**Kick-off: three-arm surgical robot for the operating table**

The surgical research group needs the patient-side half of a remote-controlled keyhole system, so that surgeons can work with force feedback. We build two a year. We are a precision machine shop: one fitter assembles each robot, and there is no money for moulds or casting patterns. Parts and labour should stay under €45,000 per robot.

**Work**
- Three arms each hold a straight 8.5 mm instrument shaft, whose tip works 150 mm beyond the incision.
- Each shaft tilts under power about its incision: ±40° sideways at 120°/s, and ±30° fore and aft at 60°/s. No drive or software fault may drag the incision sideways.
- Depth and spin are set by hand.
- Payload is 1 kg at each tip, held through a power cut.
- Sideways tip force, up to 5 N, is measured outside the patient.
- Incisions lie 200 to 450 mm above the side rails' centreline, in an area 700 mm along and 500 mm across the table, centred on the robot's position.

**Fit and handling**
- The robot mounts on 25 × 10 mm side rails, 500 to 600 mm across their outsides. The table reaches 100 mm below the rails' centreline and stays level.
- Total mass is at most 90 kg. One nurse can lift off a complete arm, at most 8 kg.
- Someone may lean on the structure that carries the arms with 150 N, downwards.
- The lowest natural frequency should be at least 25 Hz.

**Electrical**
- The control cabinet is a separate project. It supplies 48 V and low voltages through a 50-pin D-sub; the robot may draw 150 W continuously.
- The instrument is insulated from the arm with 8 mm of creepage (IEC 60601-1).

---

**What the table and the tip demand**

A 1 kg tip load at 173 mm beyond the incision gives 9.81 × 0.173 = 1.7 N m on either tilt axis. The set-up joints see far more. At full stretch, with the roll axes 63° down, three arms (212 N at 0.64 m), their payloads (29 N at 0.76 m) and the links and platform (96 N at about 0.35 m) give about 190 N m. A 150 N hand at the platform's edge adds 98 N m, so I design for 290 N m.

**Decisions**

1. **Only the two tilts of each tool are driven.** Placing the arms takes 20 axes: five in the common arm and five in each small one. They move only between operations, so they are hand-set clamps. Motors there would mean 26 drives where six do, which the cost aim rules out.

2. **Both rails carry the robot.** Clamped to one rail, 290 N m acts over its 25 mm height: 11.6 kN. Between rails 490 mm apart it is 590 N. Two 20 mm steel plates therefore pass under the table, 122 mm below the rails' centres. The far hooks slide out 120 mm to suit the table.

3. **One common arm and three small adjusters.** Three full-size arms would need three columns on the rails. One arm with two 170 mm links and a 110 mm yoke carries a platform with three seats at 80 mm pitch. The swivel collars, 76 mm across, leave 4 mm between them. Each adjuster has two 80 mm links.

4. **A linkage fixes the incision point.** Two coordinated joints could hold the point in software, but a fault would then tear at the patient. A curved rail of 194 mm radius needs 203 mm of arc for 60° of swing, plus its carriage, close to the skin and the neighbours. I use parallelograms on ball bearings. The base pivots are 84 mm apart and the fork link is 110 mm long, so the tool's axis always crosses the roll axis 84 + 110 = 194 mm from the rear pivot. The roll axis passes through the same point.

5. **Double cones hold the pitch joints.** Under 20 kN at a friction of 0.3, a flat face of 44 mm mean radius holds 0.3 × 20,000 × 0.044 = 264 N m: too little. A steel ring with 20° flanks holds 0.3 × 20,000 × 0.044 / (sin 20° + 0.3 cos 20°) = 420 N m, and centres the joint without play. The tangent of 20° is 0.36, above the friction, so the cone lets go; a light disc spring parts it. The adjusters' smaller rings hold 59 N m under 4.4 kN, 2.7 times the 22 N m or so that they see with payload; 3.3 kN would hold 45 N m, only 2.0 times.

6. **A clamp that a hand can close.** A Tr 14 × 3 thread and a knob 224 mm out need an estimated 104 N for the 20 kN, still to be tested. The pull rod is quenched and tempered 42CrMo4. Its M12 end sees 20,000 / 84.3 = 237 MPa. A disc spring keeps the force as the faces bed in, and an indexing plunger locks the handle. The adjusters use cams with 1.9 mm throw, as their handles must lie flat beside a neighbour. Shut, each closes a 1.5 mm disc spring from 2.1 to 1.6 mm, which gives 4.4 kN for an estimated 87 N on the handle. These cams are quenched and tempered too, as their 6 mm tails see up to 680 MPa, against a yield of 900. A rocker lets one cam clamp both elbow and wrist.

7. **Links are closed boxes.** Each body is pocketed to a 3.5 mm skin and closed by a 10 mm friction plate on eight M4 screws. That gives torsional stiffness at low mass, in 6061-T6. The plate is hard anodised for the cones.

8. **The turret runs in two bronze bushes.** Their centres are 111 mm apart: 290 / 0.111 = 2.6 kN, or 1.5 MPa on 70 × 25 mm. With the table level, gravity does not turn this axis, so a slit bronze ring on a 100 mm drum is enough. It should hold 140 N m, to be tested.

9. **Roll drive.** A 15 mN m motor, a 231:1 head and a 2:1 gear pair give 6.9 N m before losses; I rate it at 4.5. At 120°/s the motor turns at 9,240 rpm. The head has 20′ of backlash, so a torsion spring of 0.38 N m/rad, wound up 210°, loads the gears one way. It takes up to 0.38 × 4.45 rad = 1.7 N m of the drive. The payload takes another 1.7, which leaves 1.1 for unbalanced weight. The brake holds 0.02 × 462 = 9.2 N m. Two angular-contact bearings carry the frame on a hollow shaft, whose 11 mm bore takes the wires.

10. **Swing drive.** A 40:1 worm locks itself, so this axis needs no brake. With a 26:1 head and a 30 mN m motor it has 31 N m before losses; a self-locking worm wastes over half. I rate it at 6 N m, with a 10 N m peak against the worm set's 11. At 60°/s the motor turns at 10,400 rpm. Backlash of 0.02 mm at the wheel's 20 mm radius is 0.17 mm at the tip.

11. **Force is read in the fork link.** A sensor at the tip would enter the patient. The carrier's pivots are 39 mm apart and the tip is 268 mm from the upper one, so near mid-swing the link carries 268 / 39 = 6.9 times the tip force. Its axle hangs between two 7075-T6 flexures, one with a strain-gauge bridge.

12. **The tool sits in an acetal liner.** It stands 7.5 mm out of the clamp at each end; with its end face that makes just over 8 mm of creepage. A lip bored to 8.47 mm grips the 8.5 mm shaft, so a loosened tool does not drop.

13. **Arms drop into wedges.** A 24 mm pin ends in a 15° wedge that seats in the platform's lower deck. One screw below draws it in without play.

**Making two robots a year**

- *Table frames:* laser-cut S235 plate, then drilled and tapped in a jig.
- *Links, yoke, platform, adjusters, motor frames, hoods:* milled from 6061-T6. Six hoods a year cannot repay a casting pattern. Link pockets have 8.5 mm corners for a stout cutter, and the hood is hollowed in steps.
- *Column, spindle, cone rings, shafts, pins:* turned stainless steel.
- *Pull rods, cams, rockers, gears:* 42CrMo4; the gears are hobbed.
- *Flexures, rail clamps, swivel collars:* milled 7075-T6.
- *Roll spring:* wound from patented wire.
- *Bought:* gearmotors, worm sets, encoders, bearings, disc springs, plungers, gauges, connectors.

**Wiring**

One board under each motor frame reads four encoders and the force bridge, and answers over RS-485. This keeps an arm to eight single wires, one screened pair and an earth wire. Each arm has a 14-pin socket on the platform. The three take up 42 positions, 36 of them wired, which fit the 50-pin connector at the base.

**Assembly and service**

1. Bolt the frames to the column housing, and tie bar and rail clamps to the frames; add the column.
2. Build collar, bushes, spindle, clamp ring and turret on the bench. Lower them in and lock the star knob.
3. Add links and yoke, each with its cone and clamp; slide the platform into the fork.
4. Build each adjuster from its coupling pin outwards.
5. Fit motors, worm set and roll shaft to the motor frame. Let the motor wind the spring before the stop collar goes on.
6. Add beams, sensor, fork link, hood, carrier, tool and board. Clamp the roll shaft in the wrist, run the arm's wires through it and shut the cover.
7. Drop each arm into its seat and tighten the release screw.

Wear in the link clamps and the adjusters' cam clamps is taken up at lock nuts under the caps.

**Check against the brief**

- *Tip depth:* met, 173 mm against 150.
- *Depth and spin:* met; with its four clamp screws slackened, the shaft slides and turns by hand.
- *Tilt:* fore and aft met, 45° back and 35° forward against 30°; sideways missed with three arms at work. Each arm's own joints reach ±45° sideways, but side by side an arm clears its neighbours through its full roll only once the middle arm is raised, and a raised arm is not at work. So the seats must move further than 80 mm apart, and the incisions with them, as the hoods stand out beyond these; how far has to be worked out, and it adds mass. ±40° on all three at work is then to be tested.
- *Speeds:* the gearing suits both, but swing isn't shown: 30 mN m at 10,400 rpm is 33 W, and 0.5 A at 48 V gives 24. Its winding and current have to be worked out from the load at speed; both axes are to be tested under load.
- *Payload:* swing not shown yet, as 1.7 N m of payload and at most 3.7 N m of own weight (4 kg at 95 mm) make 5.4 of an estimated 6; nor is roll, as its margin depends on the unbalanced weight. Both weights have to be worked out, and both drives tested.
- *Power cut:* the brake and the worm hold; to be tested with payload.
- *Incision stays put under a fault:* met by the linkage.
- *Tip force:* missed in part. Only force in the swing plane is measured; resolution is to be tested. Each arm needs a second strain-gauge bridge for force across that plane, and a board input for it; its place has to be worked out.
- *Incision height:* met, 155 to 529 mm against 200 to 450 above the rails' centreline with the roll axis 63° down.
- *Area:* with the roll axis 63° down, outer reach is 775 mm at about 300 mm height, against 724 mm to the far corner on the widest table. At 450 mm height it falls to about 685 mm, so that corner needs a flatter roll axis. Near the column the area is missed: with the platform level and the roll axis 63° down, incisions start about 320 mm from the column's axis, or 160 mm with the roll axis at its steepest, but the area starts at 134 mm on the widest table and 84 mm on the narrowest. The joints must fold further back; how far has to be worked out. Full coverage with three arms is then to be tested.
- *Rails and table depth:* met, with 122 mm to the frames against 100.
- *Mass:* 77.6 kg in all and 7.2 kg per arm, met on estimate for the model as drawn; to be weighed. The changes asked for here may add at most 12.4 kg in all and 0.8 kg per arm; whether they stay within that has to be worked out.
- *150 N lean:* missed on margin. The cones hold it if they reach a friction of 0.3: 290 N m, or about 320 with the roll axes level, against 420. The friction is to be tested. Over a patient 420 / 320 = 1.3 is too thin, as IEC 60601-1 asks for at least 2.5; the struts named below must bear 2.5 × 320 = 800 N m, and more once the seats move apart and the mass grows. The adjusters' cones reach 59 / 22 = 2.7 at the same friction, and keep 2.5 up to a load of 59 / 2.5 = 23.6 N m. If the friction proves lower, or the arms gain more weight than that allows, their cams must pull harder.
- *25 Hz:* missed. I estimate 40 Hz for the common arm alone, but 15 Hz with all arms on. At the same mass it takes (25 / 15)² = 2.8 times the stiffness, and more with what the other changes add. The arms' 21.6 × 0.64² = 8.8 kg m² on top of the common arm's 9.8 × 0.35² = 1.2 explain the drop without any give in the adjusters, so the links and yoke must become deeper; by how much has to be worked out.
- *Power:* not shown; about 142 W at rated currents, against 150, but a faster swing winding may draw more, so the sum must be redone with it. Short peaks go higher.
- *Creepage:* missed on tolerance. Of 8.2 mm as drawn, 0.1 mm of end play and ±0.2 mm on the liner's ends can leave 7.9, so these must stand out further.
- *Cost:* not costed; parts and the fitter's hours must be added up against €45,000 before release. Hand-set axes, bought drives and no moulds or patterns serve it.

Other trade-offs:
- There is no counterbalance. Staff must bear an opened set-up joint, and should take the arms off first; nothing enforces that. Each pitch joint of the common arm must therefore get a self-locking screw strut with a hand crank, which carries the load while the clamp is open, at a cost in mass. The model that follows still lacks these struts, which hold up its release, and the changes asked for in the check above.
- Above about 8 N at the tip, the roll gears' play opens, about 0.85 mm there. The 1 kg payload weighs 9.8 N, so it can do that. The research group has yet to say whether it can work with this play; if not, the roll spring and drive must grow.
- Changing a swing motor means removing both end plates, beam, wheel and worm.

design.py (build123d, millimetres) builds the pieces and their assembly, and ends with product, the parts list, where each made piece names the folder of its shop programs. Its other words: bodies: what moves as one, the first standing still; joins: how the copies of a body hold; joints: a tree, each at 0 in the pose drawn; stops: copies that meet at the end of a range; loops: pins that close a linkage; couples: gears, screws, belts and cables; springs: their two ends; order: each copy with the way it comes from, and how far; show: about six seconds of the product at work; stands: false if it is held, hung or bolted down; mounted: what a wall, door or bench holds; carries: the load of its use; yearly: how many are made in a year; spec: the ratings, loads, sizes and flows of such a product; drives: what moves each axis; tools: tool points with their payload; harnesses: wires and cables with their ends, holds and runs, cut to length; tolerances: datums, sizes and fits that matter, by piece. Part 1 of 5:

FILE: design.py
"""Patient-side surgical robot: a hand-set arm, three hand-set adjusters and three driven parallelogram manipulators."""

import functools
import math
from collections import defaultdict, namedtuple
from contextlib import contextmanager

from build123d import *


# ---- Pose, degrees
LOWER_ANGLE, UPPER_ANGLE, PLATFORM_ANGLE = 114, 14.5, 5
SHOULDER_ANGLE, ELBOW_ANGLE, WRIST_ANGLE = 29.5, -52, -40.5
SWING_ANGLE = -12
ARMS = {"left": (-16.5, 7), "middle": (-5.5, 5.5), "right": (9, 6.5)}  # swivel, roll preset

# ---- Ranges, degrees from the link before
TURRET_RANGE, LOWER_RANGE, UPPER_RANGE, YOKE_RANGE, PLATFORM_RANGE = (-90, 90), (50, 130), (-130, -30), (-65, 35), (-15, 95)
SWIVEL_RANGE, SHOULDER_RANGE, ELBOW_RANGE, WRIST_RANGE, PRESET_RANGE = (-20, 20), (20, 80), (-70, -10), (-50, 10), (-45, 45)
ROLL_RANGE, SWING_RANGE = (-45, 45), (-45, 35)
SHOULDER_CAM_TURN, FOREARM_CAM_TURN, PAST_CENTRE = 60, 80, 5
LINK_HANDLE_TURN, TURRET_HANDLE_TURN, HANDLE_TURN, SWIVEL_HANDLE_TURN = 100, 130, 90, 40  # from tight to free; the last two can be turned further

# ---- Table frame and column
# Between its rails the table may reach 115 below their centre, and still leave room to lift the hooks on
FRAME_T, FRAME_Y, FRAME_TOP, FRAME_RISER, FRAME_BED = 20, 72, 180, (-45, 79), 80
FRAME_WINDOW, FRAME_WINDOW_Z, FRAME_WINDOW_PITCH = (110, 28), 29, 150
RAIL_W, RAIL_H, RAIL_Z, RAILS = 10, 25, 202, (89, 579)  # European 25 x 10 side rails, 500 to 600 across
RAIL_CLAMP_T, RAIL_HOOK, RAIL_JAW, RAIL_POST, RAIL_SLOT, RAIL_SCREW_L = 24, 6, 20, (-44, -12), (20, 205), 40
RAIL_BOLT_Z, POST_BOLT_Z = 62, 165
NEAR_BOLTS = [(RAILS[0] + x, RAIL_BOLT_Z) for x in RAIL_SLOT] + [(RAILS[0] + sum(RAIL_POST) / 2, POST_BOLT_Z)]  # the near hooks are fixed
FAR_BOLTS = [(RAILS[1] - x, RAIL_BOLT_Z) for x in (25, 85)]  # the far ones slide out 120
FRAME_BOLTS = [(x, z) for x in (-22, 22) for z in (30, 150)]
TIE_D, TIE_AT, EARTH_AT = 30, (RAILS[1] - 20, 22), (0, 110)
HOUSING_D, HOUSING_H, HOUSING_BORE = 158, 229, 110
COLUMN_D, COLUMN_H, COLUMN_BORE, FLANGE_T, FLANGE_CIRCLE = 114, 137, 98, 10, 142
COLLAR_PLATE_D, COLLAR_PLATE_T, COLLAR_D, COLLAR_T, COLLAR_CIRCLE, SLEEVE_L = 156, 14, 150, 26, 138, 110
SLEEVE_D, SLEEVE_NOSE = COLUMN_BORE - 0.05, (COLUMN_BORE - 0.1, 35)  # the bush that is pressed into the nose swells it by 0.04
STAY_ANGLE, STAY_R, STAY_D, STAY_L = 214, 85, 24, 100
STAY_BLOCK_Z, STAY_BLOCK_H, STAY_BOSS_R, STAY_CHEEK = 288, 34, 18, 24
STAY_SCREWS, STAY_SCREW_SEAT, STAY_PILOT, STAY_NECK = (-9, 9), 66.5, (12, 6), 20
KNOB_D, KNOB_T, KNOB_HUB, SPACER_D, SPACER_H = 66, 12, 8, 18, 13
SPINDLE_D, SPINDLE_BORE, DRUM_D, DRUM_H, TURRET_CIRCLE, TURRET_PILOT = 70, 50, 100, 26, 85, 60
BUSH_D, BUSH_PRESS, BUSH_L, BUSH_FLANGE, RETAINER_T, RETAINER_CIRCLE = 78, 0.09, 25, 2, 6, 60
SCALE_D, SCALE_H, TICKS, TICK_D, TICK_DEPTH = 102, 14, 18, 1.5, 0.25
SUPPORT_D, SUPPORT_H = 116, 11
CLAMP_RING_D, CLAMP_RING_H, LUG_END, LUG_Y, LUG_SCREW = 128, 25, 100, 16, 84
LUG_PLATE_SCREWS, ANCHOR_PIN, ANCHOR_SCREWS = [(69, 6), (69, 19)], (93, 9), [(67, 3), (67, 16)]
ANCHOR_DOWELS, ANCHOR_FOOT, ANCHOR_SLOT = [(60, 9.5), (62, -17)], 15, (10, 8.03, 7)
TURRET_D, TURRET_T, TURRET_AXIS = 131, 23, 88
TURRET_STOP_R, TURRET_PIN, TURRET_PIN_DEPTH = 57, 8, 12.5
COLUMN_TOP = HOUSING_H + COLUMN_H
COLLAR_TOP = COLUMN_TOP + COLLAR_PLATE_T + COLLAR_T
DRUM_Z = COLLAR_TOP + BUSH_FLANGE + SCALE_H + SUPPORT_H
SPINDLE_L = SUPPORT_H + SCALE_H + 2 * BUSH_FLANGE + COLLAR_T + SLEEVE_L + 0.4
ANCHOR_H = DRUM_Z - COLLAR_TOP - 0.5
STAY_GROOVE = tuple(STAY_BLOCK_Z - COLUMN_TOP + z for z in (-4.3, 4.3))

# ---- Clamped lap joints: a double cone lies between the two links, and a pull rod draws them onto it
# The seats are hard anodised and dry. At a friction of 0.3 the big cone holds 420 N m under 20 kN and the small one 59 N m under 4.4 kN;
# at full reach the weight puts 200 and 16 on them. The platform's cone and rod housing hold 90 N m with 100 N on their handle.
ConeSize = namedtuple("ConeSize", "radius height floor land bore stop_r pin pin_end")
GAP, CONE_ANGLE, STOP_DEPTH = 0.5, 20, 6
BIG_CONE, SMALL_CONE = ConeSize(45, 5.5, 7.2, 33, 68, 25, 12, 20), ConeSize(29, 4, 6.7, 18.8, 44, 14, 6, 12)
PLATFORM_CONE, PLATFORM_CONE_DOWELS = SMALL_CONE._replace(land=11, bore=23), (-19, 19)

# ---- Set-up arm
LINK_L, LINK_W, LINK_T, PLATE_TOP = 170, 105, 33, 10.5
RIM_SCREWS = [(x, y) for x in (40, 70, 100, 130) for y in (-46.5, 46.5)]
CAP_D, CAP_T, CAP_CIRCLE = 82, 11, 58
ROD_D, ROD_HEAD_D, ROD_HEAD_T, ROD_FLATS, ROD_POCKET, ROD_SCREW = 16, 28, 8, 20, 5, 11
HUB_D, HUB_H, PLATFORM_LEVER, THRUST_T = 30, 20, 50, 4
# A link clamp: 104 N on the knob, 224 from the self-locking Tr 14 x 3 thread, gives 20 kN. The handle's turn lets go by 0.83 mm: spring, rod, needles,
# links and cones take 0.67 of it, and the parting spring opens the cones by the rest. The catch ratchets into its first hole at full preload, and into
# two more as the faces bed in, by 0.25 mm in all; at the last hole the lock nut under the cap is taken up. It is pulled only to start the handle.
LINK_ROD_D, LINK_ROD_HOLE, LINK_ROD_END, LINK_SQUARE, LEAD_D, LEAD_PITCH = 12, 12.5, 41.5, 15, 14, 3
LINK_WELL, LINK_WELL_FLOOR, THRUST_D, HANDLE_THRUST, BACKING_T = 28, 16.5, 26, (15, 28), 5
CATCH_PLATE_D, CATCH_PLATE_T, CATCH_R, CATCH_PIN, CATCH_GROOVE, CATCH_PULL = 84, 8, 33, 6, 3, 5.5
CATCH_SCREWS, CATCH_HOLES, CATCH_THREAD, CATCH_STROKE, CATCH_BEVEL = (125, 215, 305), (0, -15, -30), 22, 9, 4.5
LINK_SPRING, SPRING_SEAT_T = (42, 19, 4.5, 4.8), 4  # outside, bore, thickness, fitted height
PARTING_SPRING = (28, 14.2, 0.8, 1.3)
LINK_HUB_W, LINK_HUB_H, LINK_HUB_TAIL, LEVER_AT, LEVER_RISE = 28, 26, 11, (30, 0, 16), 25
LEVER_D, LEVER_L, LEVER_RELIEF, BALL_D = 14, 200, (9.4, 3.5), 32
TIGHT_AT = {"lower": 275, "upper": -80, "yoke": 180}  # where each handle points when tight, from the link that carries it
LINK_HUB_Z = LINK_T + CATCH_PLATE_T + LINK_SPRING[3] + SPRING_SEAT_T + THRUST_T
YOKE_L, YOKE_BACK, EAR_R, EAR_IN, EAR_OUT, WEB = 110, 10, 33, 44, 66, (58, 72)
GUIDE_W, GUIDE_R, PLATFORM_STOP_R, PLATFORM_PIN = 32, 6.5, 24, 10
SEAT_PITCH, SEAT_MIDDLE, SEAT_R, SEAT_D, LOBE_R = 80, (130, -83), 40, 24, 36
SEATS = [(SEAT_MIDDLE[0] + k * SEAT_PITCH, SEAT_MIDDLE[1]) for k in (-1, 0, 1)]
PLATFORM_H, DECK_T, SEAT_RING_D, SEAT_RING_T, SEAT_RING_CIRCLE = 84, 8, 72, 4, 50
DECK_SCREWS = [(-5, -53.5), (45, 15), (90, -117), (170, -117), (115, -11), (185, -37.5)]
DECK_DOWELS = [(22, -88), (238, -88)]
# An arm hangs in the wedge slot of the bottom deck, which its weight and the release screw keep free of play: 580 N hold 35 N m
WEDGE_W, WEDGE_L, WEDGE_DEPTH, WEDGE_ANGLE, RELEASE_DROP = 19, 30, 6, 15, 6.5
BOX_AT, BOX_L, BOX_W, BOX_H, SOCKET_PITCH, SOCKET_Z = (-32, -92), 60, 52, 30, 18, 17
BOX_SCREWS, TRUNK_HOLE, PANEL_T, SOCKET_FLATS = [(-25, 21), (25, 21)], (0, 10), 6, 10.5
PANEL_SCREWS = [(s * SOCKET_PITCH / 2, (PANEL_T - BOX_W) / 2) for s in (-1, 1)]
POST_D, POST_L, POST_RELIEF, POST_FLATS = 12, 30, (4.4, 2.5), (10, 8)
YOKE_POST, LINK_POST, TURRET_POST, FRAME_POST = (66, -55), (85, 40), (44, 50), (-12, 170)
TRUNK_D, ARM_CABLE_D, WIRE_CLIP_AT, SLEEVE_POST_ANGLE, SLEEVE_POST_Z = 7.6, 4.6, (62, 24.5), -65, 25
Clip = namedtuple("Clip", "cable screw reach wall width")
TRUNK_CLIP, SLEEVE_CLIP, WIRE_CLIP = Clip(TRUNK_D, 4, 12, 1.5, 10), Clip(19.4, 4, 28, 1.5, 12), Clip(4, 2.5, 7, 0.8, 6)
BRACKET_BOLTS, CONNECTOR_Z, DSUB_HOLES = [(-22, 75), (22, 75)], 27, 61.1

# ---- Adjuster
BARREL_R, ADJUSTER_L, HALF_W, SHOULDER_W = 32, 80, 35, 31
SWIVEL_R, SWIVEL_H, FOOT_T, SHOULDER_H, SWIVEL_SCREW_Y, SWIVEL_FLAT = 38, 16, 8, 57, -21, -28
FOOT_SCREWS = [(29 * math.cos(math.radians(a)), 29 * math.sin(math.radians(a))) for a in (-10, 55, 120)]
JOURNAL_D, JOURNAL_H, SWIVEL_STOP_R, SWIVEL_PIN, JAW_ANGLE, JAW_HINGE = 30, 12, 26, 6, 138, 6
BAND_ANGLES, BAND_Z, BAND_END_R, BAND_SCREW = (-32, -3), (7, 15), 12.5, (30, -17, 11)
SMALL_HUB_D, SMALL_HUB_H, COLLAR_HUB_H, RELEASE_LEVER, COLLAR_LEVER = 14, 10, 16, 22, 38
FLUSH_CAP_D, FLUSH_CAP_T, FLUSH_CAP_CIRCLE = 54, 3, 46
CAM_Z, HANDLE_H, HANDLE_EDGE, REST_AT, CAP_ANGLES = 21, 10.5, 1.5, (76, 26), (100, 60, 0)
NUT_FLOOR, NUT_WELL, EYE_D, EYE_HEAD, EYE_SHIFT, EYE_BUSH, EYE_ROD_END = 14.5, 23.5, 19, 16, 1.3, (10, 12, 10), 26.8
CAM_D, CAM_TAIL, ECCENTRIC_D, CAM_THROW, CAM_PIN, SHOULDER_STOP = 14, 6, 10, 1.9, (7, 14), -125
TAIL_BUSH = (CAM_TAIL, 8, 8)  # bore, outside and length of a wrapped bush to ISO 3547
ECCENTRIC_AT = (-CAM_THROW * math.sin(math.radians(PAST_CENTRE)), CAM_THROW * math.cos(math.radians(PAST_CENTRE)))
SEAM_W, SEAM_DEPTH = 0.5, 0.4
DISC_SPRING, ROD_SEAT_T = (23, 12.2, 1.5, 1.6), 1.6  # outside, bore, thickness, fitted height
ROCKER_FLOOR, ROCKER_W, ROCKER_TAIL, ROCKER_STEP, FOREARM_SCREWS = 10, 36, 20.5, 35, [(40, -25.5), (40, 25.5)]
WRIST_L, WRIST_END, WRIST_SIDE, WRIST_STEP = 63, 21, 22, 26
FLANK_SCREWS = [(31, -22), (43.5, -19)]
WRIST_SPLIT, PRESET_W, WRIST_SCREWS, PRESET_PIN, SPIGOT_END, GLAND_X, GLAND_Y = 48, 38, [(56, -13.5), (56, 13.5)], 47, 43, 38, -25

# ---- Manipulator: X runs along the roll axis from the rear pivot to the incision, Y points to the hood
REACH, BASE_L, FORE_L, BEAM_L, LOW_L = 129, 84, 110, 95, 56
HOOD_L = BASE_L + FORE_L
HOOD_Z, HOOD_IN, WINDOW_Z, BOSS_R, WINDOW_AT, WINDOW_LEAN = 41, 31, 27.5, 8.5, (123, 30), 25
HOOD_WAIST, HOOD_FLARE = 37.5, (100, 125)
CHEEK_IN, HEAD_Z, FORK_Z, STEM_Z = 28, 30.5, 39.5, 20
BEAM_FOOT_R, BEAM_PANEL, BEAM_PANEL_Z = 13.5, (-6, 10), 35
HOOD_PANEL, HOOD_PANEL_DEPTH = [(127, -9.5, 4.2), (183, -6.5, 4.2), (183, 10, 4.2), (127, 28.5, 4.2)], 0.5
FRAME_REAR, FRAME_FRONT, END_T = -48, 106, 8
RIDGE_Y, RIDGE_Z, RIDGE_R, LEDGE_Y, BELLY_Y, BELLY_Z, BELLY_R = 24, 27, 10, -14.5, -42, 38, 6
REAR_SCREWS = [(y, s * z) for y, z in ((16.5, 19.5), (-27, 32.5)) for s in (-1, 1)]
FRONT_SCREWS = [(y, s * z) for y, z in ((12, 22.5), (-6, 22.5), (-27, 32.5)) for s in (-1, 1)]
END_DOWELS = [(-36, -31), (-36, 31)]
PAN, PAN_Z, PAN_H, PAN_WALL = (-47, 105), 32, 13, 2
PAN_SCREWS = [(x, z) for x in (-28, 90) for z in (-27.5, 27.5)]
BOARD_X, BOARD_L, BOARD_W, BOARD_T, BOARD_CORNER = 12, 40, 58, 1.6, 2
BOARD_SCREWS = [(x, y) for x in (-16, 6) for y in (-25.5, 25.5)]
MOTOR_D, MOTOR_L, BRAKE_L, MOTOR_CIRCLE, MOTOR_PILOT, MOTOR_SHAFT_D, MOTOR_SHAFT, MOTOR_WALL = 22, 82, 13, 17, 12, 6, 18, 3
MODULE, GEAR_TEETH, PINION_TEETH, WHEEL_TEETH, TOOTH_W, BACKLASH = 1, 40, 20, 40, 8, 0.02  # backlash of each wheel
HUB_R, PINION_SCREW, SHIM_T, WORM_SHIM_T = 8.5, -2.5, 0.3, 1  # shims are chosen to take up the bearings' end play
PINION_ENDS, PINION_TURN = (-6, TOOTH_W + 6), 180 / PINION_TEETH - 180
Key = namedtuple("Key", "width length floor roof")  # to DIN 6885; the seat's floor and the keyway's roof are measured from the axis
PINION_KEY, GEAR_KEY, WHEEL_KEY, BEAM_KEY = Key(2, 12, 1.8, 4), Key(3, 8, 6.8, 10), Key(4, 14, 3.5, 7.8), Key(4, 12, 7.25, 11.5)
ROLL_HEAD, SWING_HEAD = 231, 26  # ratios of the planetary heads
ROLL_CENTRES = MODULE * (GEAR_TEETH + PINION_TEETH) / 2
ROLL_MOTOR = (-27, -ROLL_CENTRES * math.cos(math.radians(30)), -ROLL_CENTRES / 2)
WORM_D, WORM_L, WORM_BORE, WORM_NECK, WORM_HUB_END, WORM_SCREW, WORM_FLAT, WORM_END = 16, 18, 8, 13, -15, -18, 15, 20.5
WORM_LEAD, WHEEL_HUB, WHEEL_BORE, CHEEK_BORE, BUSH_FLOOR = math.pi * MODULE, 8, 12, 19.5, 2.5
WORM_PHASE = (-SWING_ANGLE * WHEEL_TEETH / 360 - 0.5) % 1 * WORM_LEAD
SWING_MOTOR = (50, -(WORM_D + MODULE * WHEEL_TEETH) / 2, 12)
WHEEL_ENDS = (SWING_MOTOR[2] - TOOTH_W / 2 - WHEEL_HUB, SWING_MOTOR[2] + TOOTH_W / 2)
DRIVE_HEAD_D, DRIVE_HEAD_T, DRIVE_HEAD_RING, DRIVE_RING_DEPTH = 32, 3, (22, 28), 1
MAGNET_RING, READ_HEAD, READ_HEAD_SCREWS, READ_HEAD_SEAT = (20.05, 26, 3), (16, 6, 8), (-5.5, 5.5), 4
ROLL_READER, SWING_READER_Z = (17, 20), 2.5  # radius and angle from +Z toward the hood
SHAFT_D, SHAFT_BORE, GEAR_X, FRONT_BEARING_X, WELL_FLOOR, WORM_BEARING_X = 17, 11, -39, 22, 46, 57
# The roll spring, 0.38 N m a radian, holds the gearbox and the spur pair on one flank. With the weight it gives 1.4 N m all through the range,
# so their play opens only under more than 8 N at the tool's tip. It takes 1.7 N m of the drive's 4.5 at most.
COIL_WIRE, COIL_D, COILS, COIL_PITCH, WIND_UP, TANG_R, TANG_L, COIL_X = 2.5, 23.5, 14, 2.8, 210, 4, 3.5, -25.3
COIL_BORE, ROLL_FLANGE_D, ROLL_FLANGE, NOTCH_FLOOR = 28, 27, (-34, -29), 10.3
DOG_L, DOG_POINT, DOG_X = 12, (3.5, 2.6), 18.5
DOG_Z = TANG_R - (COIL_WIRE + DOG_POINT[0]) / 2
GEAR_KEY_X, PINION_KEY_Z = GEAR_X - 4.5, 11
STOP_COLLAR_X, STOP_COLLAR_T, STOP_SCREW_SEAT = WRIST_L - REACH + 0.2, 9, 1.5
SENSOR_AT, SENSOR_D, SENSOR_Z, SENSOR_T, LEAF_T = (-5, 54), 36, 32, 6, 3
SENSOR_SCREWS = [(14.5 * math.cos(math.radians(a)), 14.5 * math.sin(math.radians(a))) for a in (120, 175, 230, 285)]
SENSOR_HUB = (-SENSOR_AT[0], LOW_L - SENSOR_AT[1])
GAUGE_AT, LEAD_HOLE, BEAM_LEAD = (SENSOR_HUB[0] - LEAF_T / 2, -7.2, SENSOR_T / 2), (50, -31.5), (44, -37)
SUPPORT_Z, SUPPORT_T, AXLE_D, AXLE_END, AXLE_COLLAR, SENSOR_BOSS_R = 29, 4, 8, 27.5, 15, 5.5
GROMMET, GROMMET_Y, EARTH_SCREW = (2.6, 8, 5), -18, (41, 25.5)
LEAD_SLEEVE, LEAD_SLEEVE_X = (2.3, 4, 8), -21.5  # grips the force sensor's lead in the beam, so that its loop cannot pull on the gauge
PIN_D, PIN_SHANK, PIN_L, PIN_HEAD = 6, 16.5, 25, 1.5
PIN_PILOT = PIN_SHANK + 1.7  # the pilot hole clears the run-out of the pin's thread
PIN_Z, SPACER_OUTSIDE, BOND_LINE = HOOD_Z - PIN_HEAD, 8.2, 0.02
CARRIER_Y, CARRIER_BACK, CARRIER_FRONT, CARRIER_Z = (-16, 52), -15, 4.5, 27
CLAMP_W, CLAMP_FRONT, CLAMP_GAP, VEE_ANGLE, VEE_DEPTH = 26, 8, 0.25, 60, 5.5
CLAMP_SCREWS = [(y, z) for y in (-9, 45) for z in (-9, 9)]
TUBE_D, TUBE_WALL, TUBE_L, TUBE_TIP, TOOL_TRAVEL = 8.5, 1, 350, -173, [-140, 285]
# With its clamp slack the tube runs clear in the liner but for a thin wiper lip, whose drag of 20 N keeps it from falling
LINER_D, LINER_BORE, LINER_COLLAR, LINER_NOSE, LINER_LIP = 10.5, TUBE_D + 0.1, (12, 6), (10, 7.5), (TUBE_D - 0.03, 1.5)

# ---- Sockets of the interface board: cabinet, swing angle, roll motor, swing motor, force sensor, roll angle; an empty pin parts power from signals
SOCKETS = {"J1": (16.6, 18), "J2": (16.6, 3.5), "J3": (16.6, -9.1), "J4": (-16.6, 3.5), "J5": (16.6, -22.35), "J6": (-16.6, 15.5)}
PINS = {"J1": ["DATA_P", "DATA_N", "SCREEN", "+5V", "GND", None, "SWING_M1", "SWING_M2", "BRAKE_P", "BRAKE_N", "ROLL_M1", "ROLL_M2"],
        "J2": ["+3V3", "GND", "SWING_CLOCK", "SWING_ANGLE"],
        "J3": ["ROLL_A", "ROLL_B", "+3V3", "GND", None, "BRAKE_P", "BRAKE_N", "ROLL_M1", "ROLL_M2"],
        "J4": ["SWING_A", "SWING_B", "+3V3", "GND", None, "SWING_M1", "SWING_M2"],
        "J5": ["+3V3", "BRIDGE_N", "BRIDGE_P", "GND", None],
        "J6": ["+3V3", "GND", "ROLL_CLOCK", "ROLL_ANGLE"]}

# ---- Standard parts
PITCH = {2: 0.4, 2.5: 0.45, 3: 0.5, 4: 0.7, 5: 0.8, 6: 1, 8: 1.25, 10: 1.5, 12: 1.75}
CLEAR = {2: 2.4, 2.5: 2.9, 3: 3.4, 4: 4.5, 5: 5.5, 6: 6.6, 8: 9, 10: 11}
HEAD = {2: (3.8, 1.5), 2.5: (4.5, 2), 3: (5.5, 2.5), 4: (7, 3), 5: (8.5, 4), 6: (10, 5), 8: (13, 6), 10: (16, 8)}  # across, key
SINK = {2: 4.4, 2.5: 5, 3: 6.2, 4: 8, 5: 9.5, 6: 11}
WASHER = (8.4, 16, 1.6)
BEARINGS = {"686": (6, 8.2, 13, 5), "688": (8, 10.6, 16, 5), "719/8": (8, 12, 19, 6), "6801": (12, 14.9, 21, 5), "6803": (17, 19.9, 26, 5),
            "71802": (15, 17.9, 24, 5), "71803": (17, 22.2, 26, 5)}
BEARING_SEATS = {name: sizes[2] - 0.01 for name, sizes in BEARINGS.items()}  # press fits in aluminium

X, Y, Z = Vector(1, 0, 0), Vector(0, 1, 0), Vector(0, 0, 1)
CUT, KEEP = Mode.SUBTRACT, Mode.INTERSECT
UP = (Align.CENTER, Align.CENTER, Align.MIN)
SIDES = (1, -1)


# ================================================================ Sketch shapes and features
def polar(radius, angle, z=0):
    return Vector(radius * math.cos(math.radians(angle)), radius * math.sin(math.radians(angle)), z)


def circle_of(count, diameter, z=0, start=0, centre=(0, 0)):
    return [polar(diameter / 2, start + 360 * k / count, z) + Vector(centre) for k in range(count)]


def middle(span):
    return (span[0] + span[1]) / 2


def at_z(z):
    """Sketch in x and y; extrudes toward +Z."""
    return Plane.XY.offset(z)


def at_y(y):
    """Sketch in x and z; extrudes toward -Y."""
    return Plane.XZ.offset(-y)


def at_x(x):
    """Sketch in y and z; extrudes toward +X."""
    return Plane.YZ.offset(x)


def face_through(bends):
    """A face bounded by arcs (start, middle, end) or sharp corners (point,), and the straights between them."""
    edges = []
    for bend, following in zip(bends, bends[1:] + bends[:1]):
        if len(bend) == 3:
            edges.append(Edge.make_three_point_arc(*bend))
        if (following[0] - bend[-1]).length > 1e-6:
            edges.append(Edge.make_line(bend[-1], following[0]))
    face = Face(Wire(edges))
    return face if face.normal_at().Z > 0 else -face


class Outline(BaseSketchObject):
    """A polygon through corners (x, y) or (x, y, corner radius)."""

    def __init__(self, *corners, mode=Mode.ADD):
        points, bends = [Vector(c[0], c[1]) for c in corners], []
        for k, (corner, p) in enumerate(zip(corners, points)):
            if len(corner) < 3:
                bends.append((p,))
                continue
            a, b = (points[k - 1] - p).normalized(), (points[(k + 1) % len(points)] - p).normalized()
            half, r = math.acos(a.dot(b)) / 2, corner[2]
            bends.append((p + a * r / math.tan(half), p + (a + b).normalized() * (r / math.sin(half) - r), p + b * r / math.tan(half)))
        super().__init__(face_through(bends), mode=mode)


class Wrap(BaseSketchObject):
    """The outline of a band laid anticlockwise round circles (x, y, radius)."""

    def __init__(self, *circles, mode=Mode.ADD):
        def normal(a, b):
            return math.degrees(math.atan2(b[1] - a[1], b[0] - a[0]) - math.acos((a[2] - b[2]) / math.dist(a[:2], b[:2])))

        bends = []
        for k, c in enumerate(circles):
            start = normal(circles[k - 1], c)
            turn = (normal(c, circles[(k + 1) % len(circles)]) - start) % 360 - 360 * (c[2] < 0)
            bends.append(tuple(Vector(c[:2]) + polar(c[2], start + turn * f) for f in ((0, 0.5, 1) if c[2] else (0,))))
        super().__init__(face_through(bends), mode=mode)


Drilling = namedtuple("Drilling", "kind at way d depth through pitch")
LEAD_IN, POINT = 0.3, math.tan(math.radians(20))
_holes = []


def piece(make):
    """Builds a piece once, and keeps its table of holes with it."""

    @functools.cache
    @functools.wraps(make)
    def built(*sizes):
        _holes.append([])
        part = make(*sizes)
        part.holes = _holes.pop()
        return part

    return built


def pilot_of(hole):
    """Diameter and depth of the drilling that comes before the tap or reamer."""
    if hole.kind == "tap":
        return round(hole.d - hole.pitch, 2), hole.depth + (0 if hole.through else 3 * hole.pitch)
    if hole.kind == "ream":
        return round(hole.d - 0.2, 2), hole.depth + (0 if hole.through else 0.6)
    return hole.d, hole.depth


def holes(kind, points, way, d, depth, through=False, pitch=0):
    tools = []
    for point in points:
        hole = Drilling(kind, Vector(point), Vector(way), d, depth, through, pitch)
        _holes[-1].append(hole)
        pilot, deep = pilot_of(hole)
        section = [(0, 0), (d / 2 + LEAD_IN, 0), (d / 2, LEAD_IN)] if kind in ("ream", "bore") else [(0, 0), (d / 2, 0)]
        section += [(d / 2, depth)] + [(pilot / 2, depth), (pilot / 2, deep)] * (deep > depth)
        section += [(0, deep + (0 if through or kind in ("flat", "bore") else pilot / 2 * POINT))]
        cutter = Solid.revolve(Face(Wire.make_polygon([(r, 0, z) for r, z in section])), 360, Axis.Z)
        tools.append(Plane(hole.at, z_dir=hole.way).location * cutter)
    add(tools, mode=CUT)


def drill(points, way, d, depth, through=True):
    holes("drill", points, way, d, depth, through)


def recess(points, way, d, depth):
    """A flat-bottomed hole."""
    holes("flat", points, way, d, depth)


def ream(points, way, d, depth, through=False):
    """An H7 hole with a lead-in."""
    holes("ream", points, way, d, depth, through)


def bore(points, way, d, depth, through=False):
    """A bored seat with a lead-in and a flat shoulder."""
    holes("bore", points, way, d, depth, through)


def tap(points, way, size, depth, through=False, pitch=None):
    holes("tap", points, way, size, depth, through, pitch or PITCH[size])


def counterbore(points, way, size, sunk, depth):
    recess(points, way, SINK[size], sunk)
    drill([Vector(p) + way * sunk for p in points], way, CLEAR[size], depth - sunk)


def turned(start, outside, inside=(), edge=0.4):
    """Revolves steps (diameter, up to z) about Z from z = start, and chamfers every outer corner."""

    def stairs(steps):
        levels = [start] + [z for _, z in steps]
        return [(d / 2, z) for (d, _), a, b in zip(steps, levels, levels[1:]) for z in (a, b)]

    ring = [Vector(p) for p in stairs(outside) + stairs(inside or [(0, outside[-1][1])])[::-1]]
    section = []
    for before, p, after in zip(ring[-1:] + ring, ring, ring[1:] + ring[:1]):
        a, b = before - p, after - p
        broken = p.X > 0 and b.cross(a).Z > 0 and min(a.length, b.length) > 2.2 * edge
        section += [p + a.normalized() * edge, p + b.normalized() * edge] if broken else [p]
    revolve(Plane.XZ * face_through([(p,) for p in section]), Axis.Z)


def turned_groove(root, ends):
    with BuildSketch(at_z(ends[0]), mode=Mode.PRIVATE) as groove:
        Circle(root)
        Circle(root / 2, mode=CUT)
    extrude(groove.sketch, ends[1] - ends[0], mode=CUT)


def cone_radius(cone, z):
    return cone.radius - z * math.tan(math.radians(CONE_ANGLE))


def cone_seat(cone, centre, way):
    """The seat for a cone ring, sunk along way from the joint's middle plane."""
    foot = cone_radius(cone, cone.height)
    section = [(cone.land, GAP), (cone_radius(cone, GAP), GAP), (foot, cone.height), (foot, cone.floor), (cone.land, cone.floor)]
    plane = Plane(centre, z_dir=way)
    revolve(plane * (Plane.XZ * face_through([(Vector(p),) for p in section])), Axis(centre, way), mode=CUT)


def stop_groove(plane, centre, radius, angle, span, pin, depth):
    """An arc groove about angle whose ends stop a pin after span."""
    sweep_ = span[1] - span[0] - 2 * math.degrees(0.25 / radius)
    with BuildSketch(plane, mode=Mode.PRIVATE) as groove:
        SlotArc(Edge.make_three_point_arc(*(Vector(centre) + polar(radius, angle + sweep_ * f) for f in (-0.5, 0, 0.5))), pin + 0.6)
    extrude(groove.sketch, depth, dir=plane.z_dir, mode=CUT)


def stop_notch(z, root, angle, span, width):
    """A notch round part of a shaft: a tangent pin in it holds the shaft in and ends its turn after span."""
    first, last = angle + span[0], angle + span[1]
    with BuildSketch(at_z(z), mode=Mode.PRIVATE) as notch:
        Circle(2 * root)
        far = [polar(root, last) + polar(3 * root, last + 90), polar(6 * root, (first + last) / 2 + 180), polar(root, first) + polar(3 * root, first - 90)]
        Wrap((0, 0, root), *((p.X, p.Y, 0) for p in far), mode=CUT)
    extrude(notch.sketch, width / 2, both=True, mode=CUT)


def key_seat(key, z):
    """The seat of a parallel key, on the +X side of a shaft."""
    with BuildSketch(at_x(key.floor), mode=Mode.PRIVATE) as seat, Locations((0, z)):
        SlotOverall(key.length, key.width, rotation=90)
    extrude(seat.sketch, key.width, mode=CUT)


def keyway(key, ends, angle=0):
    with Locations(Location(polar(key.roof / 2, angle, middle(ends)), angle)):
        Box(key.roof, key.width, ends[1] - ends[0], mode=CUT)


def rim(builder, z):
    """The outer edges of the flat face at height z."""
    return max(builder.faces().filter_by(Plane.XY).filter_by_position(Axis.Z, z - 0.01, z + 0.01), key=lambda f: f.area).outer_wire().edges()


def tooth_gaps(teeth):
    """The gaps between 20 degree involute teeth, with a tooth on +X."""
    pitch_r, pressure = MODULE * teeth / 2, math.radians(20)
    base, root, tip = pitch_r * math.cos(pressure), pitch_r - 1.25 * MODULE, pitch_r + 1.2 * MODULE

    def flank(r, side):
        roll = math.acos(min(base / r, 1))
        half = (math.pi / 2 / teeth + BACKLASH / 2 / pitch_r) + (math.tan(roll) - roll) - (math.tan(pressure) - pressure)
        return polar(r, 180 / teeth + side * math.degrees(half))

    low = max(base, root)
    radii = (low, (low + tip) / 2, tip)
    gap = face_through([(flank(root, -1),), tuple(flank(r, -1) for r in radii), tuple(flank(r, 1) for r in radii[::-1]), (flank(root, 1),)])
    return [gap.rotate(Axis.Z, 360 * k / teeth) for k in range(teeth)]


# ================================================================ Table frame and column
@piece
def make_table_frame():  # its windows are the hand holds
    (start, corner), far = FRAME_RISER, RAILS[1]
    with BuildPart() as frame:
        with BuildSketch():
            Outline((start, 0, 10), (far, 0, 10), (far, FRAME_BED, 10), (corner, FRAME_BED, 10), (corner, FRAME_TOP, 10), (start, FRAME_TOP, 10))
            with Locations((middle((RAILS[0], TIE_AT[0])), FRAME_WINDOW_Z)), GridLocations(FRAME_WINDOW_PITCH, 0, 3, 1):
                SlotOverall(*FRAME_WINDOW, mode=CUT)
        extrude(amount=FRAME_T)
        drill([(x, y, FRAME_T) for x, y in FRAME_BOLTS + [TIE_AT]], -Z, CLEAR[10], FRAME_T)
        tap([(x, y, FRAME_T) for x, y in NEAR_BOLTS + FAR_BOLTS], -Z, 8, FRAME_T, through=True)
        tap([(x, y, FRAME_T) for x, y in BRACKET_BOLTS + [FRAME_POST, EARTH_AT]], -Z, 6, FRAME_T, through=True)
    return frame.part


@piece
def make_tie_bar():
    with BuildPart() as bar:
        turned(-FRAME_Y, [(TIE_D, FRAME_Y)])
        for s in SIDES:
            tap([Z * s * FRAME_Y], Z * -s, 10, 23)
    return bar.part


@piece
def make_rail_clamp():  # hooks over a 25 x 10 side rail; the hand screw lifts the rail into the hook
    (back, post), side, top, end = RAIL_POST, RAIL_W / 2 + 0.25, RAIL_H / 2, RAIL_SLOT[1] + 15
    foot, arm = 2 * RAIL_BOLT_Z - FRAME_BED - RAIL_Z, FRAME_BED - RAIL_Z
    lip, floor, nose = top - RAIL_HOOK, -top - RAIL_HOOK - 3.5, 13
    with BuildPart() as clamp:
        with BuildSketch(at_z(-RAIL_CLAMP_T / 2)):
            Outline((back, foot, 8), (end, foot, 8), (end, arm, 8), (post, arm, 6.2), (post, floor - RAIL_JAW, 4.2), (nose, floor - RAIL_JAW, 2), (nose, floor, 2),
                    (-side - 3, floor, 2.7), (-side - 3, -top - 3), (-side, 1 - top), (-side, top), (side, top), (side, lip + 1.5), (side + 1.5, lip), (nose, lip, 2),
                    (nose, 26, 4), (back, 26, 20))
            with Locations((0, top - 0.5)), GridLocations(RAIL_W - 3, 0, 2, 1):
                Circle(2.2, mode=CUT)
            with Locations((middle(RAIL_SLOT), RAIL_BOLT_Z - RAIL_Z)):
                SlotCenterToCenter(RAIL_SLOT[1] - RAIL_SLOT[0], CLEAR[8], mode=CUT)
        extrude(amount=RAIL_CLAMP_T)
        drill([(middle(RAIL_POST), POST_BOLT_Z - RAIL_Z, RAIL_CLAMP_T / 2)], -Z, CLEAR[8], RAIL_CLAMP_T)
        drill([Y * foot], Y, CLEAR[10], arm - foot)  # lets the tap reach the jaw
        tap([Y * (floor - RAIL_JAW)], Y, 10, RAIL_JAW, through=True)
    return clamp.part


@piece
def make_column_housing():
    with BuildPart() as housing:
        turned(0, [(HOUSING_D, HOUSING_H)], [(HOUSING_BORE, HOUSING_H)], edge=0.8)
        with BuildSketch(Plane.YZ):  # flats for the frames
            for s in SIDES:
                Outline((s * FRAME_Y, -1), (s * HOUSING_D, -1), (s * HOUSING_D, FRAME_TOP + 1), (s * FRAME_Y, FRAME_TOP + 1))
        extrude(amount=HOUSING_D, both=True, mode=CUT)
        tap(circle_of(8, FLANGE_CIRCLE, HOUSING_H, 22.5), -Z, 6, 14)
        for s in SIDES:
            tap([(x, s * FRAME_Y, z) for x, z in FRAME_BOLTS], Y * -s, 10, 25, through=True)
    return housing.part


@piece
def make_column():
    seam = COLUMN_H - 17
    with BuildPart() as column:
        turned(-6, [(HOUSING_BORE - 0.12, 0), (HOUSING_D, FLANGE_T), (COLUMN_D, seam), (COLUMN_D - 0.6, COLUMN_H)], [(COLUMN_BORE, COLUMN_H)], edge=0.8)
        recess(circle_of(8, FLANGE_CIRCLE, FLANGE_T, 22.5 - STAY_ANGLE), -Z, SINK[6], 6)
        drill(circle_of(8, FLANGE_CIRCLE, 0, 22.5 - STAY_ANGLE), Z, CLEAR[6], FLANGE_T - 6)
        tap([(COLUMN_D / 2, 0, STAY_BLOCK_Z - HOUSING_H + z) for z in STAY_SCREWS], -X, 5, (COLUMN_D - COLUMN_BORE) / 2 + 0.2, through=True)
    return column.part


@piece
def make_collar_plate():
    with BuildPart() as plate:
        with BuildSketch():
            Wrap((0, 0, COLLAR_PLATE_D / 2), (STAY_R, 0, 15))
            Circle(COLUMN_BORE / 2 + 0.3, mode=CUT)
        extrude(amount=COLLAR_PLATE_T)
        counterbore(circle_of(4, COLLAR_CIRCLE, 0, 45), Z, 6, 6, COLLAR_PLATE_T)
        bore([(STAY_R, 0, 0)], Z, STAY_PILOT[0], STAY_PILOT[1] + 1)
        drill([(STAY_R, 0, COLLAR_PLATE_T)], -Z, CLEAR[8], COLLAR_PLATE_T - STAY_PILOT[1] - 1)
    return plate.part


@piece
def make_collar():
    with BuildPart() as collar:
        turned(-SLEEVE_L, [(SLEEVE_NOSE[0], SLEEVE_NOSE[1] - SLEEVE_L), (SLEEVE_D, 0), (COLLAR_D, COLLAR_T)], [(BUSH_D, COLLAR_T)], edge=1)
        tap(circle_of(4, COLLAR_CIRCLE, 0, STAY_ANGLE + 45), Z, 6, 14)
        tap([Vector(x, y, COLLAR_T).rotate(Axis.Z, STAY_ANGLE) for x, y in ANCHOR_SCREWS], -Z, 5, 12)
        ream([Vector(x, y, COLLAR_T).rotate(Axis.Z, STAY_ANGLE) for x, y in ANCHOR_DOWELS], -Z, 6, 8)
        with Locations((0, -SCALE_D / 2 - 8, COLLAR_T + TICK_D / 2 - TICK_DEPTH)):  # index mark
            Cylinder(TICK_D / 2, 12, rotation=(90, 0, 0), mode=CUT)
            with GridLocations(0, 12, 1, 2):
                Sphere(TICK_D / 2 - 0.01, rotation=(0, 90, 0), mode=CUT)
    return collar.part


@piece
def make_stay_rod():  # the star knob's stud enters its groove and locks the head in the column; the height is set by the links
    with BuildPart() as rod:
        turned(-STAY_L, [(STAY_D - 0.05, 0), (STAY_PILOT[0] - 0.03, STAY_PILOT[1])])
        turned_groove(STAY_NECK, STAY_GROOVE)
        tap([Z * STAY_PILOT[1]], -Z, 8, 17)
    return rod.part


@piece
def make_stay_spacer():
    with BuildPart() as spacer:
        turned(0, [(SPACER_D, SPACER_H)], [(CLEAR[8], SPACER_H)])
    return spacer.part


@piece
def make_stay_block():
    with BuildPart() as block:
        with BuildSketch():
            Wrap((50, -STAY_CHEEK, 0), (STAY_R, STAY_BOSS_R - STAY_CHEEK, STAY_BOSS_R), (STAY_R, 0, STAY_BOSS_R), (50, STAY_BOSS_R, 0))
            Circle(COLUMN_D / 2, mode=CUT)
        extrude(amount=STAY_BLOCK_H / 2, both=True)
        ream([(STAY_R, 0, STAY_BLOCK_H / 2)], -Z, STAY_D, STAY_BLOCK_H, through=True)
        nose = STAY_R + STAY_BOSS_R
        counterbore([(nose, 0, z) for z in STAY_SCREWS], -X, 5, nose - STAY_SCREW_SEAT, nose - COLUMN_D / 2 + 0.5)
        tap([(STAY_R, -STAY_CHEEK, 0)], Y, 8, STAY_CHEEK - STAY_D / 2 + 1, through=True)
    return block.part


@piece
def make_star_knob():
    with BuildPart() as knob:
        with BuildSketch(at_z(KNOB_HUB)):
            Wrap(*((p.X, p.Y, r) for k in range(5) for p, r in ((polar(KNOB_D / 2 - 7, 72 * k), 7), (polar(32, 72 * k + 36), -11))))
        extrude(amount=KNOB_T)
        fillet(rim(knob, KNOB_HUB) + rim(knob, KNOB_HUB + KNOB_T), 3)
        Cylinder(10, KNOB_HUB, align=UP)
        tap([(0, 0, 0)], Z, 8, 13)
    return knob.part


@piece
def make_spindle_bush():
    with BuildPart() as bush:
        turned(-BUSH_L, [(BUSH_D + BUSH_PRESS, 0), (BUSH_D + 6, BUSH_FLANGE)], [(SPINDLE_D, BUSH_FLANGE)], edge=0.5)
    return bush.part


@piece
def make_spindle():  # its play allows for the bushes, which close by 0.07 when pressed in
    with BuildPart() as spindle:
        turned(-SPINDLE_L, [(SPINDLE_D - 0.15, -SUPPORT_H - SCALE_H), (SPINDLE_D - 0.05, 0), (DRUM_D - 0.06, DRUM_H), (TURRET_PILOT - 0.04, DRUM_H + 4)], [(SPINDLE_BORE, DRUM_H + 4)], edge=0.6)
        recess(circle_of(8, TURRET_CIRCLE), Z, 12.5, 7)
        drill(circle_of(8, TURRET_CIRCLE, DRUM_H), -Z, CLEAR[6], DRUM_H - 7)
        tap(circle_of(4, RETAINER_CIRCLE, -SPINDLE_L), Z, 5, 12)
    return spindle.part


@piece
def make_spindle_retainer():
    with BuildPart() as retainer:
        turned(0, [(BUSH_D + 8, RETAINER_T)], [(40, RETAINER_T)])
        drill(circle_of(4, RETAINER_CIRCLE, RETAINER_T), -Z, CLEAR[5], RETAINER_T)
    return retainer.part


@piece
def make_scale_ring():
    with BuildPart() as ring:
        turned(0, [(SCALE_D, SCALE_H)], [(SPINDLE_D, SCALE_H)])
        with PolarLocations((SCALE_D + TICK_D) / 2 - TICK_DEPTH, TICKS, start_angle=10):
            Cylinder(TICK_D / 2, SCALE_H, align=UP, mode=CUT)
        tap([(-SCALE_D / 2, 0, SCALE_H / 2)], X, 6, (SCALE_D - SPINDLE_D) / 2 + 0.2, through=True)
    return ring.part


@piece
def make_support_ring():
    with BuildPart() as ring:
        turned(0, [(SUPPORT_D, SUPPORT_H)], [(SPINDLE_D, SUPPORT_H)])
        with BuildSketch(), PolarLocations(SUPPORT_D / 2 + 1, 4, start_angle=45):
            RectangleRounded(10, 9, 3.2)
        extrude(amount=SUPPORT_H, mode=CUT)
        recess([(0, SUPPORT_D / 2, SUPPORT_H / 2)], -Y, CLEAR[6], (SUPPORT_D - SCALE_D) / 2)
        tap([(0, SCALE_D / 2, SUPPORT_H / 2)], -Y, 6, (SCALE_D - SPINDLE_D) / 2 + 0.2, through=True)
    return ring.part


@piece
def make_clamp_ring():  # its bore is bare bronze and dry, and holds 140 N m on the stainless drum
    mid = CLAMP_RING_H / 2
    with BuildPart() as ring:
        with BuildSketch() as plan:
            Circle(CLAMP_RING_D / 2)
            Outline((0, -LUG_Y), (LUG_END, -LUG_Y, 1), (LUG_END, LUG_Y, 1), (0, LUG_Y))
            fillet(plan.vertices().filter_by_position(Axis.X, 55, CLAMP_RING_D / 2), 3.2)
            with Locations((LUG_END, 0)):
                Rectangle(LUG_END + 4, 5, mode=CUT)
        extrude(amount=CLAMP_RING_H)
        bore([Z * CLAMP_RING_H], -Z, DRUM_D, CLAMP_RING_H, through=True)
        drill([(LUG_SCREW, -LUG_Y, mid)], Y, CLEAR[6], LUG_Y - 2.5)
        tap([(LUG_SCREW, LUG_Y, mid)], -Y, 6, LUG_Y - 2.5, through=True)
        tap([(x, LUG_Y, z) for x, z in LUG_PLATE_SCREWS], -Y, 3, 8)
        with BuildSketch(), Locations(ANCHOR_PIN):  # a radial slot: the anchor's pin takes the torque, and the ring follows the drum
            SlotOverall(*ANCHOR_SLOT[:2], rotation=math.degrees(math.atan2(ANCHOR_PIN[1], ANCHOR_PIN[0])))
        extrude(amount=ANCHOR_SLOT[2], mode=CUT)
        stop_groove(at_z(CLAMP_RING_H), (0, 0), TURRET_STOP_R, 180, TURRET_RANGE, TURRET_PIN, -5)
        tap([(LUG_SCREW, ANCHOR_PIN[1], CLAMP_RING_H)], -Z, 5, 4.5)  # the nipple greases the clamp screw
        drill([(LUG_SCREW, ANCHOR_PIN[1], CLAMP_RING_H - 6)], -Z, 1.5, 4)
    return ring.part


@piece
def make_lug_plate():
    with BuildPart() as plate:
        with BuildSketch():
            Outline((64.5, 0, 1), (LUG_END, 0, 1), (LUG_END, CLAMP_RING_H, 1), (64.5, CLAMP_RING_H, 1))
        extrude(amount=4)
        counterbore([(x, y, 4) for x, y in LUG_PLATE_SCREWS], -Z, 3, 2.5, 4)
    return plate.part


@piece
def make_anchor_block():
    with BuildPart() as block:
        with BuildSketch(at_y(22)):
            Outline((54, 0), (78, 0), (78, 5, 3.2), (107, 5), (107, 17), (104, 17), (104, ANCHOR_H), (60, ANCHOR_H), (60, ANCHOR_FOOT), (54, ANCHOR_FOOT))
        extrude(amount=25)
        with BuildSketch():  # a foot that sets the two dowels apart
            Outline((54, 0), (54, -24), (70, -24), (70, 0))
        extrude(amount=ANCHOR_FOOT)
        ream([(x, y, 0) for x, y in ANCHOR_DOWELS], Z, 6, 9)
        counterbore([(x, y, ANCHOR_H) for x, y in ANCHOR_SCREWS], -Z, 5, 6.5, ANCHOR_H)
        ream([(*ANCHOR_PIN, ANCHOR_H)], -Z, 8, 13)
        tap([(ANCHOR_PIN[0], 22, ANCHOR_H - 6)], -Y, 4, 10, through=True)
    return block.part


# ================================================================ Set-up arm
PLATE_PIN = middle(UPPER_RANGE) - 180
LEVER_WAY = Vector(math.cos(math.radians(LEVER_RISE)), 0, math.sin(math.radians(LEVER_RISE)))


def catch_screws(start, z):
    """The screws of a catch plate, seen from the rear; the catch lies at start."""
    return [polar(CATCH_R - 3, start + angle, z) for angle in CATCH_SCREWS]


def parting_seat(centre, way):
    recess([Vector(centre) + way * GAP], way, PARTING_SPRING[0] + 0.5, PARTING_SPRING[3] - 2 * GAP)


def link_nut_well(x):
    recess([(x, 0, LINK_T)], -Z, LINK_WELL, LINK_T - LINK_WELL_FLOOR)


@piece
def make_turret_blank():
    with BuildPart() as blank:
        with BuildSketch(Plane.XZ):
            top = TURRET_AXIS + LINK_W / 2 + 1
            Outline((0, 5), (TURRET_PILOT / 2, 5), (TURRET_PILOT / 2, 0.5), (TURRET_PILOT / 2 + 0.5, 0), (TURRET_D / 2 - 2, 0), (TURRET_D / 2, 9), (TURRET_D / 2, top), (0, top))
        revolve(axis=Axis.Z)
    return blank.part

@piece
def make_turret():
    with BuildPart() as turret:
        add(make_turret_blank())
        with BuildSketch(Plane.XZ):
            Wrap((0, TURRET_AXIS, LINK_W / 2), (-74, -1, 0), (74, -1, 0))
        extrude(amount=TURRET_D, both=True, mode=KEEP)
        with BuildSketch(Plane.YZ):
            for face, out in ((GAP, -TURRET_D), (LINK_T, TURRET_D)):
                Outline((face, TURRET_T, 10.5), (out, TURRET_T), (out, 2 * TURRET_AXIS), (face, 2 * TURRET_AXIS))
        extrude(amount=TURRET_D, both=True, mode=CUT)
        cone_seat(BIG_CONE, (0, 0, TURRET_AXIS), Y)
        stop_groove(at_y(GAP), (0, TURRET_AXIS), BIG_CONE.stop_r, PLATE_PIN + middle(LOWER_RANGE), LOWER_RANGE, BIG_CONE.pin, -STOP_DEPTH)
        parting_seat(Z * TURRET_AXIS, Y)
        drill([(0, GAP, TURRET_AXIS)], Y, LINK_ROD_HOLE, LINK_T - GAP)
        tap([(p.X, LINK_T, TURRET_AXIS - p.Y) for p in catch_screws(180 - TIGHT_AT["lower"], 0)], -Y, 5, 10.5)
        tap(circle_of(8, TURRET_CIRCLE), Z, 6, 13)
        ream([polar(TURRET_STOP_R, STAY_ANGLE - 180)], Z, TURRET_PIN, TURRET_PIN_DEPTH)
        tap([(TURRET_POST[0], LINK_T, TURRET_POST[1])], -Y, 6, 12)
    return turret.part


@piece
def make_friction_plate():
    with BuildPart() as plate:
        with BuildSketch(at_z(GAP)):
            Wrap((0, 0, LINK_W / 2), (LINK_L, 0, LINK_W / 2))
        extrude(amount=PLATE_TOP - GAP)
        for x in (0, LINK_L):
            cone_seat(BIG_CONE, (x, 0, 0), Z)
            drill([(x, 0, GAP)], Z, LINK_ROD_HOLE, PLATE_TOP - GAP)
        ream([polar(BIG_CONE.stop_r, PLATE_PIN, GAP)], Z, BIG_CONE.pin, PLATE_TOP - GAP, through=True)
        stop_groove(at_z(GAP), (LINK_L, 0), BIG_CONE.stop_r, 180, UPPER_RANGE, BIG_CONE.pin, STOP_DEPTH)
        parting_seat(X * LINK_L, Z)
        counterbore([(x, y, GAP) for x, y in RIM_SCREWS], Z, 4, 4.2, PLATE_TOP - GAP)
    return plate.part


def link_body():
    with BuildSketch(at_z(PLATE_TOP), mode=Mode.PRIVATE) as plan:
        Wrap((0, 0, LINK_W / 2), (LINK_L, 0, LINK_W / 2))
    body = extrude(plan.sketch, LINK_T - PLATE_TOP)
    fillet(rim(body, LINK_T), 2)
    with BuildSketch(at_z(PLATE_TOP), mode=Mode.PRIVATE) as pockets:
        with Locations((LINK_L / 2, 0)), GridLocations(56, 0, 2, 1):
            RectangleRounded(42, 80, 8.5)
    extrude(pockets.sketch, LINK_T - PLATE_TOP - 3.5, mode=CUT)
    drill([(x, 0, PLATE_TOP) for x in (0, LINK_L)], Z, LINK_ROD_HOLE, LINK_T - PLATE_TOP)
    tap([(x, y, PLATE_TOP) for x, y in RIM_SCREWS], Z, 4, 8)
    ream([polar(BIG_CONE.stop_r, PLATE_PIN, PLATE_TOP)], Z, BIG_CONE.pin, BIG_CONE.pin_end - PLATE_TOP)


def rod_pocket(plane, depth):
    """Keeps a pull rod's head from turning."""
    with BuildSketch(plane, mode=Mode.PRIVATE) as pocket:
        RectangleRounded(ROD_HEAD_D + 3, ROD_FLATS + 0.2, 4.2)
    extrude(pocket.sketch, -depth, mode=CUT)


@piece
def make_lower_link():
    with BuildPart() as link:
        link_body()
        for x, start in ((0, 180), (LINK_L, 0)):
            link_nut_well(x)
            tap(circle_of(3, CAP_CIRCLE, LINK_T, start, (x, 0)), -Z, 3, 9)
    return link.part


@piece
def make_upper_link():
    with BuildPart() as link:
        link_body()
        tap([(*LINK_POST, LINK_T)], -Z, 6, 12)
        for x, name in ((0, "upper"), (LINK_L, "yoke")):
            tap([p + X * x for p in catch_screws(180 - TIGHT_AT[name], LINK_T)], -Z, 5, 10.5)
    return link.part


@piece
def make_yoke():
    with BuildPart() as yoke:
        with BuildSketch(at_z(-YOKE_BACK - EAR_R)):
            Wrap((0, 0, LINK_W / 2), (WEB[0], -EAR_OUT, 0), (YOKE_L + EAR_R, -EAR_OUT, 0), (YOKE_L + EAR_R, EAR_OUT, 0), (WEB[0], EAR_OUT, 0))
        extrude(amount=YOKE_BACK + EAR_R + LINK_T)
        with BuildSketch(Plane.XZ):
            Wrap((WEB[0], -YOKE_BACK - EAR_R, 0), (YOKE_L, -YOKE_BACK, EAR_R), (WEB[1], LINK_T, 0), (-LINK_W, LINK_T, 0), (-LINK_W, GAP, 0), (WEB[0], GAP, 0))
        extrude(amount=EAR_OUT, both=True, mode=KEEP)
        with BuildSketch():
            Outline((WEB[1] - 4, -EAR_IN, 8.5), (2 * YOKE_L, -EAR_IN), (2 * YOKE_L, EAR_IN), (WEB[1] - 4, EAR_IN, 8.5))
        extrude(amount=LINK_W, both=True, mode=CUT)
        cone_seat(BIG_CONE, (0, 0, 0), Z)
        drill([(0, 0, GAP)], Z, LINK_ROD_HOLE, LINK_WELL_FLOOR - GAP)
        link_nut_well(0)
        ream([polar(BIG_CONE.stop_r, 180 - middle(YOKE_RANGE), GAP)], Z, BIG_CONE.pin, BIG_CONE.pin_end - GAP)
        tap(circle_of(3, CAP_CIRCLE, LINK_T, 180), -Z, 3, 9)
        with BuildSketch(at_y(EAR_OUT)), Locations((YOKE_L, -YOKE_BACK)):
            RectangleRounded(GUIDE_W, GUIDE_W, GUIDE_R)
        extrude(amount=EAR_OUT, mode=CUT)
        rod_pocket(Plane((YOKE_L, -EAR_OUT, -YOKE_BACK), x_dir=X, z_dir=-Y), ROD_POCKET)
        ream([(YOKE_L, ROD_POCKET - EAR_OUT, -YOKE_BACK)], Y, ROD_D, EAR_OUT - EAR_IN - ROD_POCKET, through=True)
        tap([(YOKE_L + ROD_SCREW, ROD_POCKET - EAR_OUT, -YOKE_BACK)], Y, 3, 9)
        ream([(YOKE_L - PLATFORM_STOP_R, EAR_OUT, -YOKE_BACK)], -Y, PLATFORM_PIN, EAR_OUT - EAR_IN, through=True)
        ream([(YOKE_L, -EAR_OUT, z - YOKE_BACK) for z in PLATFORM_CONE_DOWELS], Y, 8, EAR_OUT - EAR_IN, through=True)
        tap([(*YOKE_POST, -YOKE_BACK - EAR_R)], Z, 6, 12)
    return yoke.part


def cone_ring(cone):
    tip, waist, inner = cone_radius(cone, cone.height), cone_radius(cone, GAP), cone.bore / 2
    with BuildPart() as ring:
        with BuildSketch(Plane.XZ):
            Outline((inner, -cone.height), (tip, -cone.height), (waist, -GAP), (waist, GAP), (tip, cone.height), (inner, cone.height))
        revolve(axis=Axis.Z)
    return ring.part


@piece
def make_big_cone_ring():
    return cone_ring(BIG_CONE)


@piece
def make_small_cone_ring():
    return cone_ring(SMALL_CONE)


LINK_ROD_TIP, PLATFORM_GRIP = -LINK_HUB_Z - LINK_HUB_H + 1, 2 * EAR_OUT + 2 - ROD_POCKET
LINK_SQUARE_ENDS = (-LINK_T - CATCH_PLATE_T, -LINK_T - 0.5)


@piece
def make_link_pull_rod():  # its square slides in the catch plate
    with BuildPart() as rod:
        turned(LINK_ROD_TIP, [(LEAD_D, LINK_SQUARE_ENDS[0]), (19, LINK_SQUARE_ENDS[1]), (LINK_ROD_D, LINK_ROD_END)], edge=0.7)
        Box(LINK_SQUARE - 0.1, LINK_SQUARE - 0.1, -3 * LINK_ROD_TIP, mode=KEEP)
    return rod.part


@piece
def make_platform_pull_rod():
    with BuildPart() as rod:
        turned(-PLATFORM_GRIP - 24, [(12, 3 - PLATFORM_GRIP), (ROD_D - 0.04, 0), (ROD_HEAD_D, ROD_HEAD_T)], edge=0.8)
        with GridLocations(0, ROD_FLATS + 10, 1, 2):
            Box(ROD_HEAD_D, 10, ROD_HEAD_T, align=UP, mode=CUT)
        drill([(ROD_SCREW, 0, ROD_HEAD_T)], -Z, CLEAR[3], ROD_HEAD_T)
    return rod.part
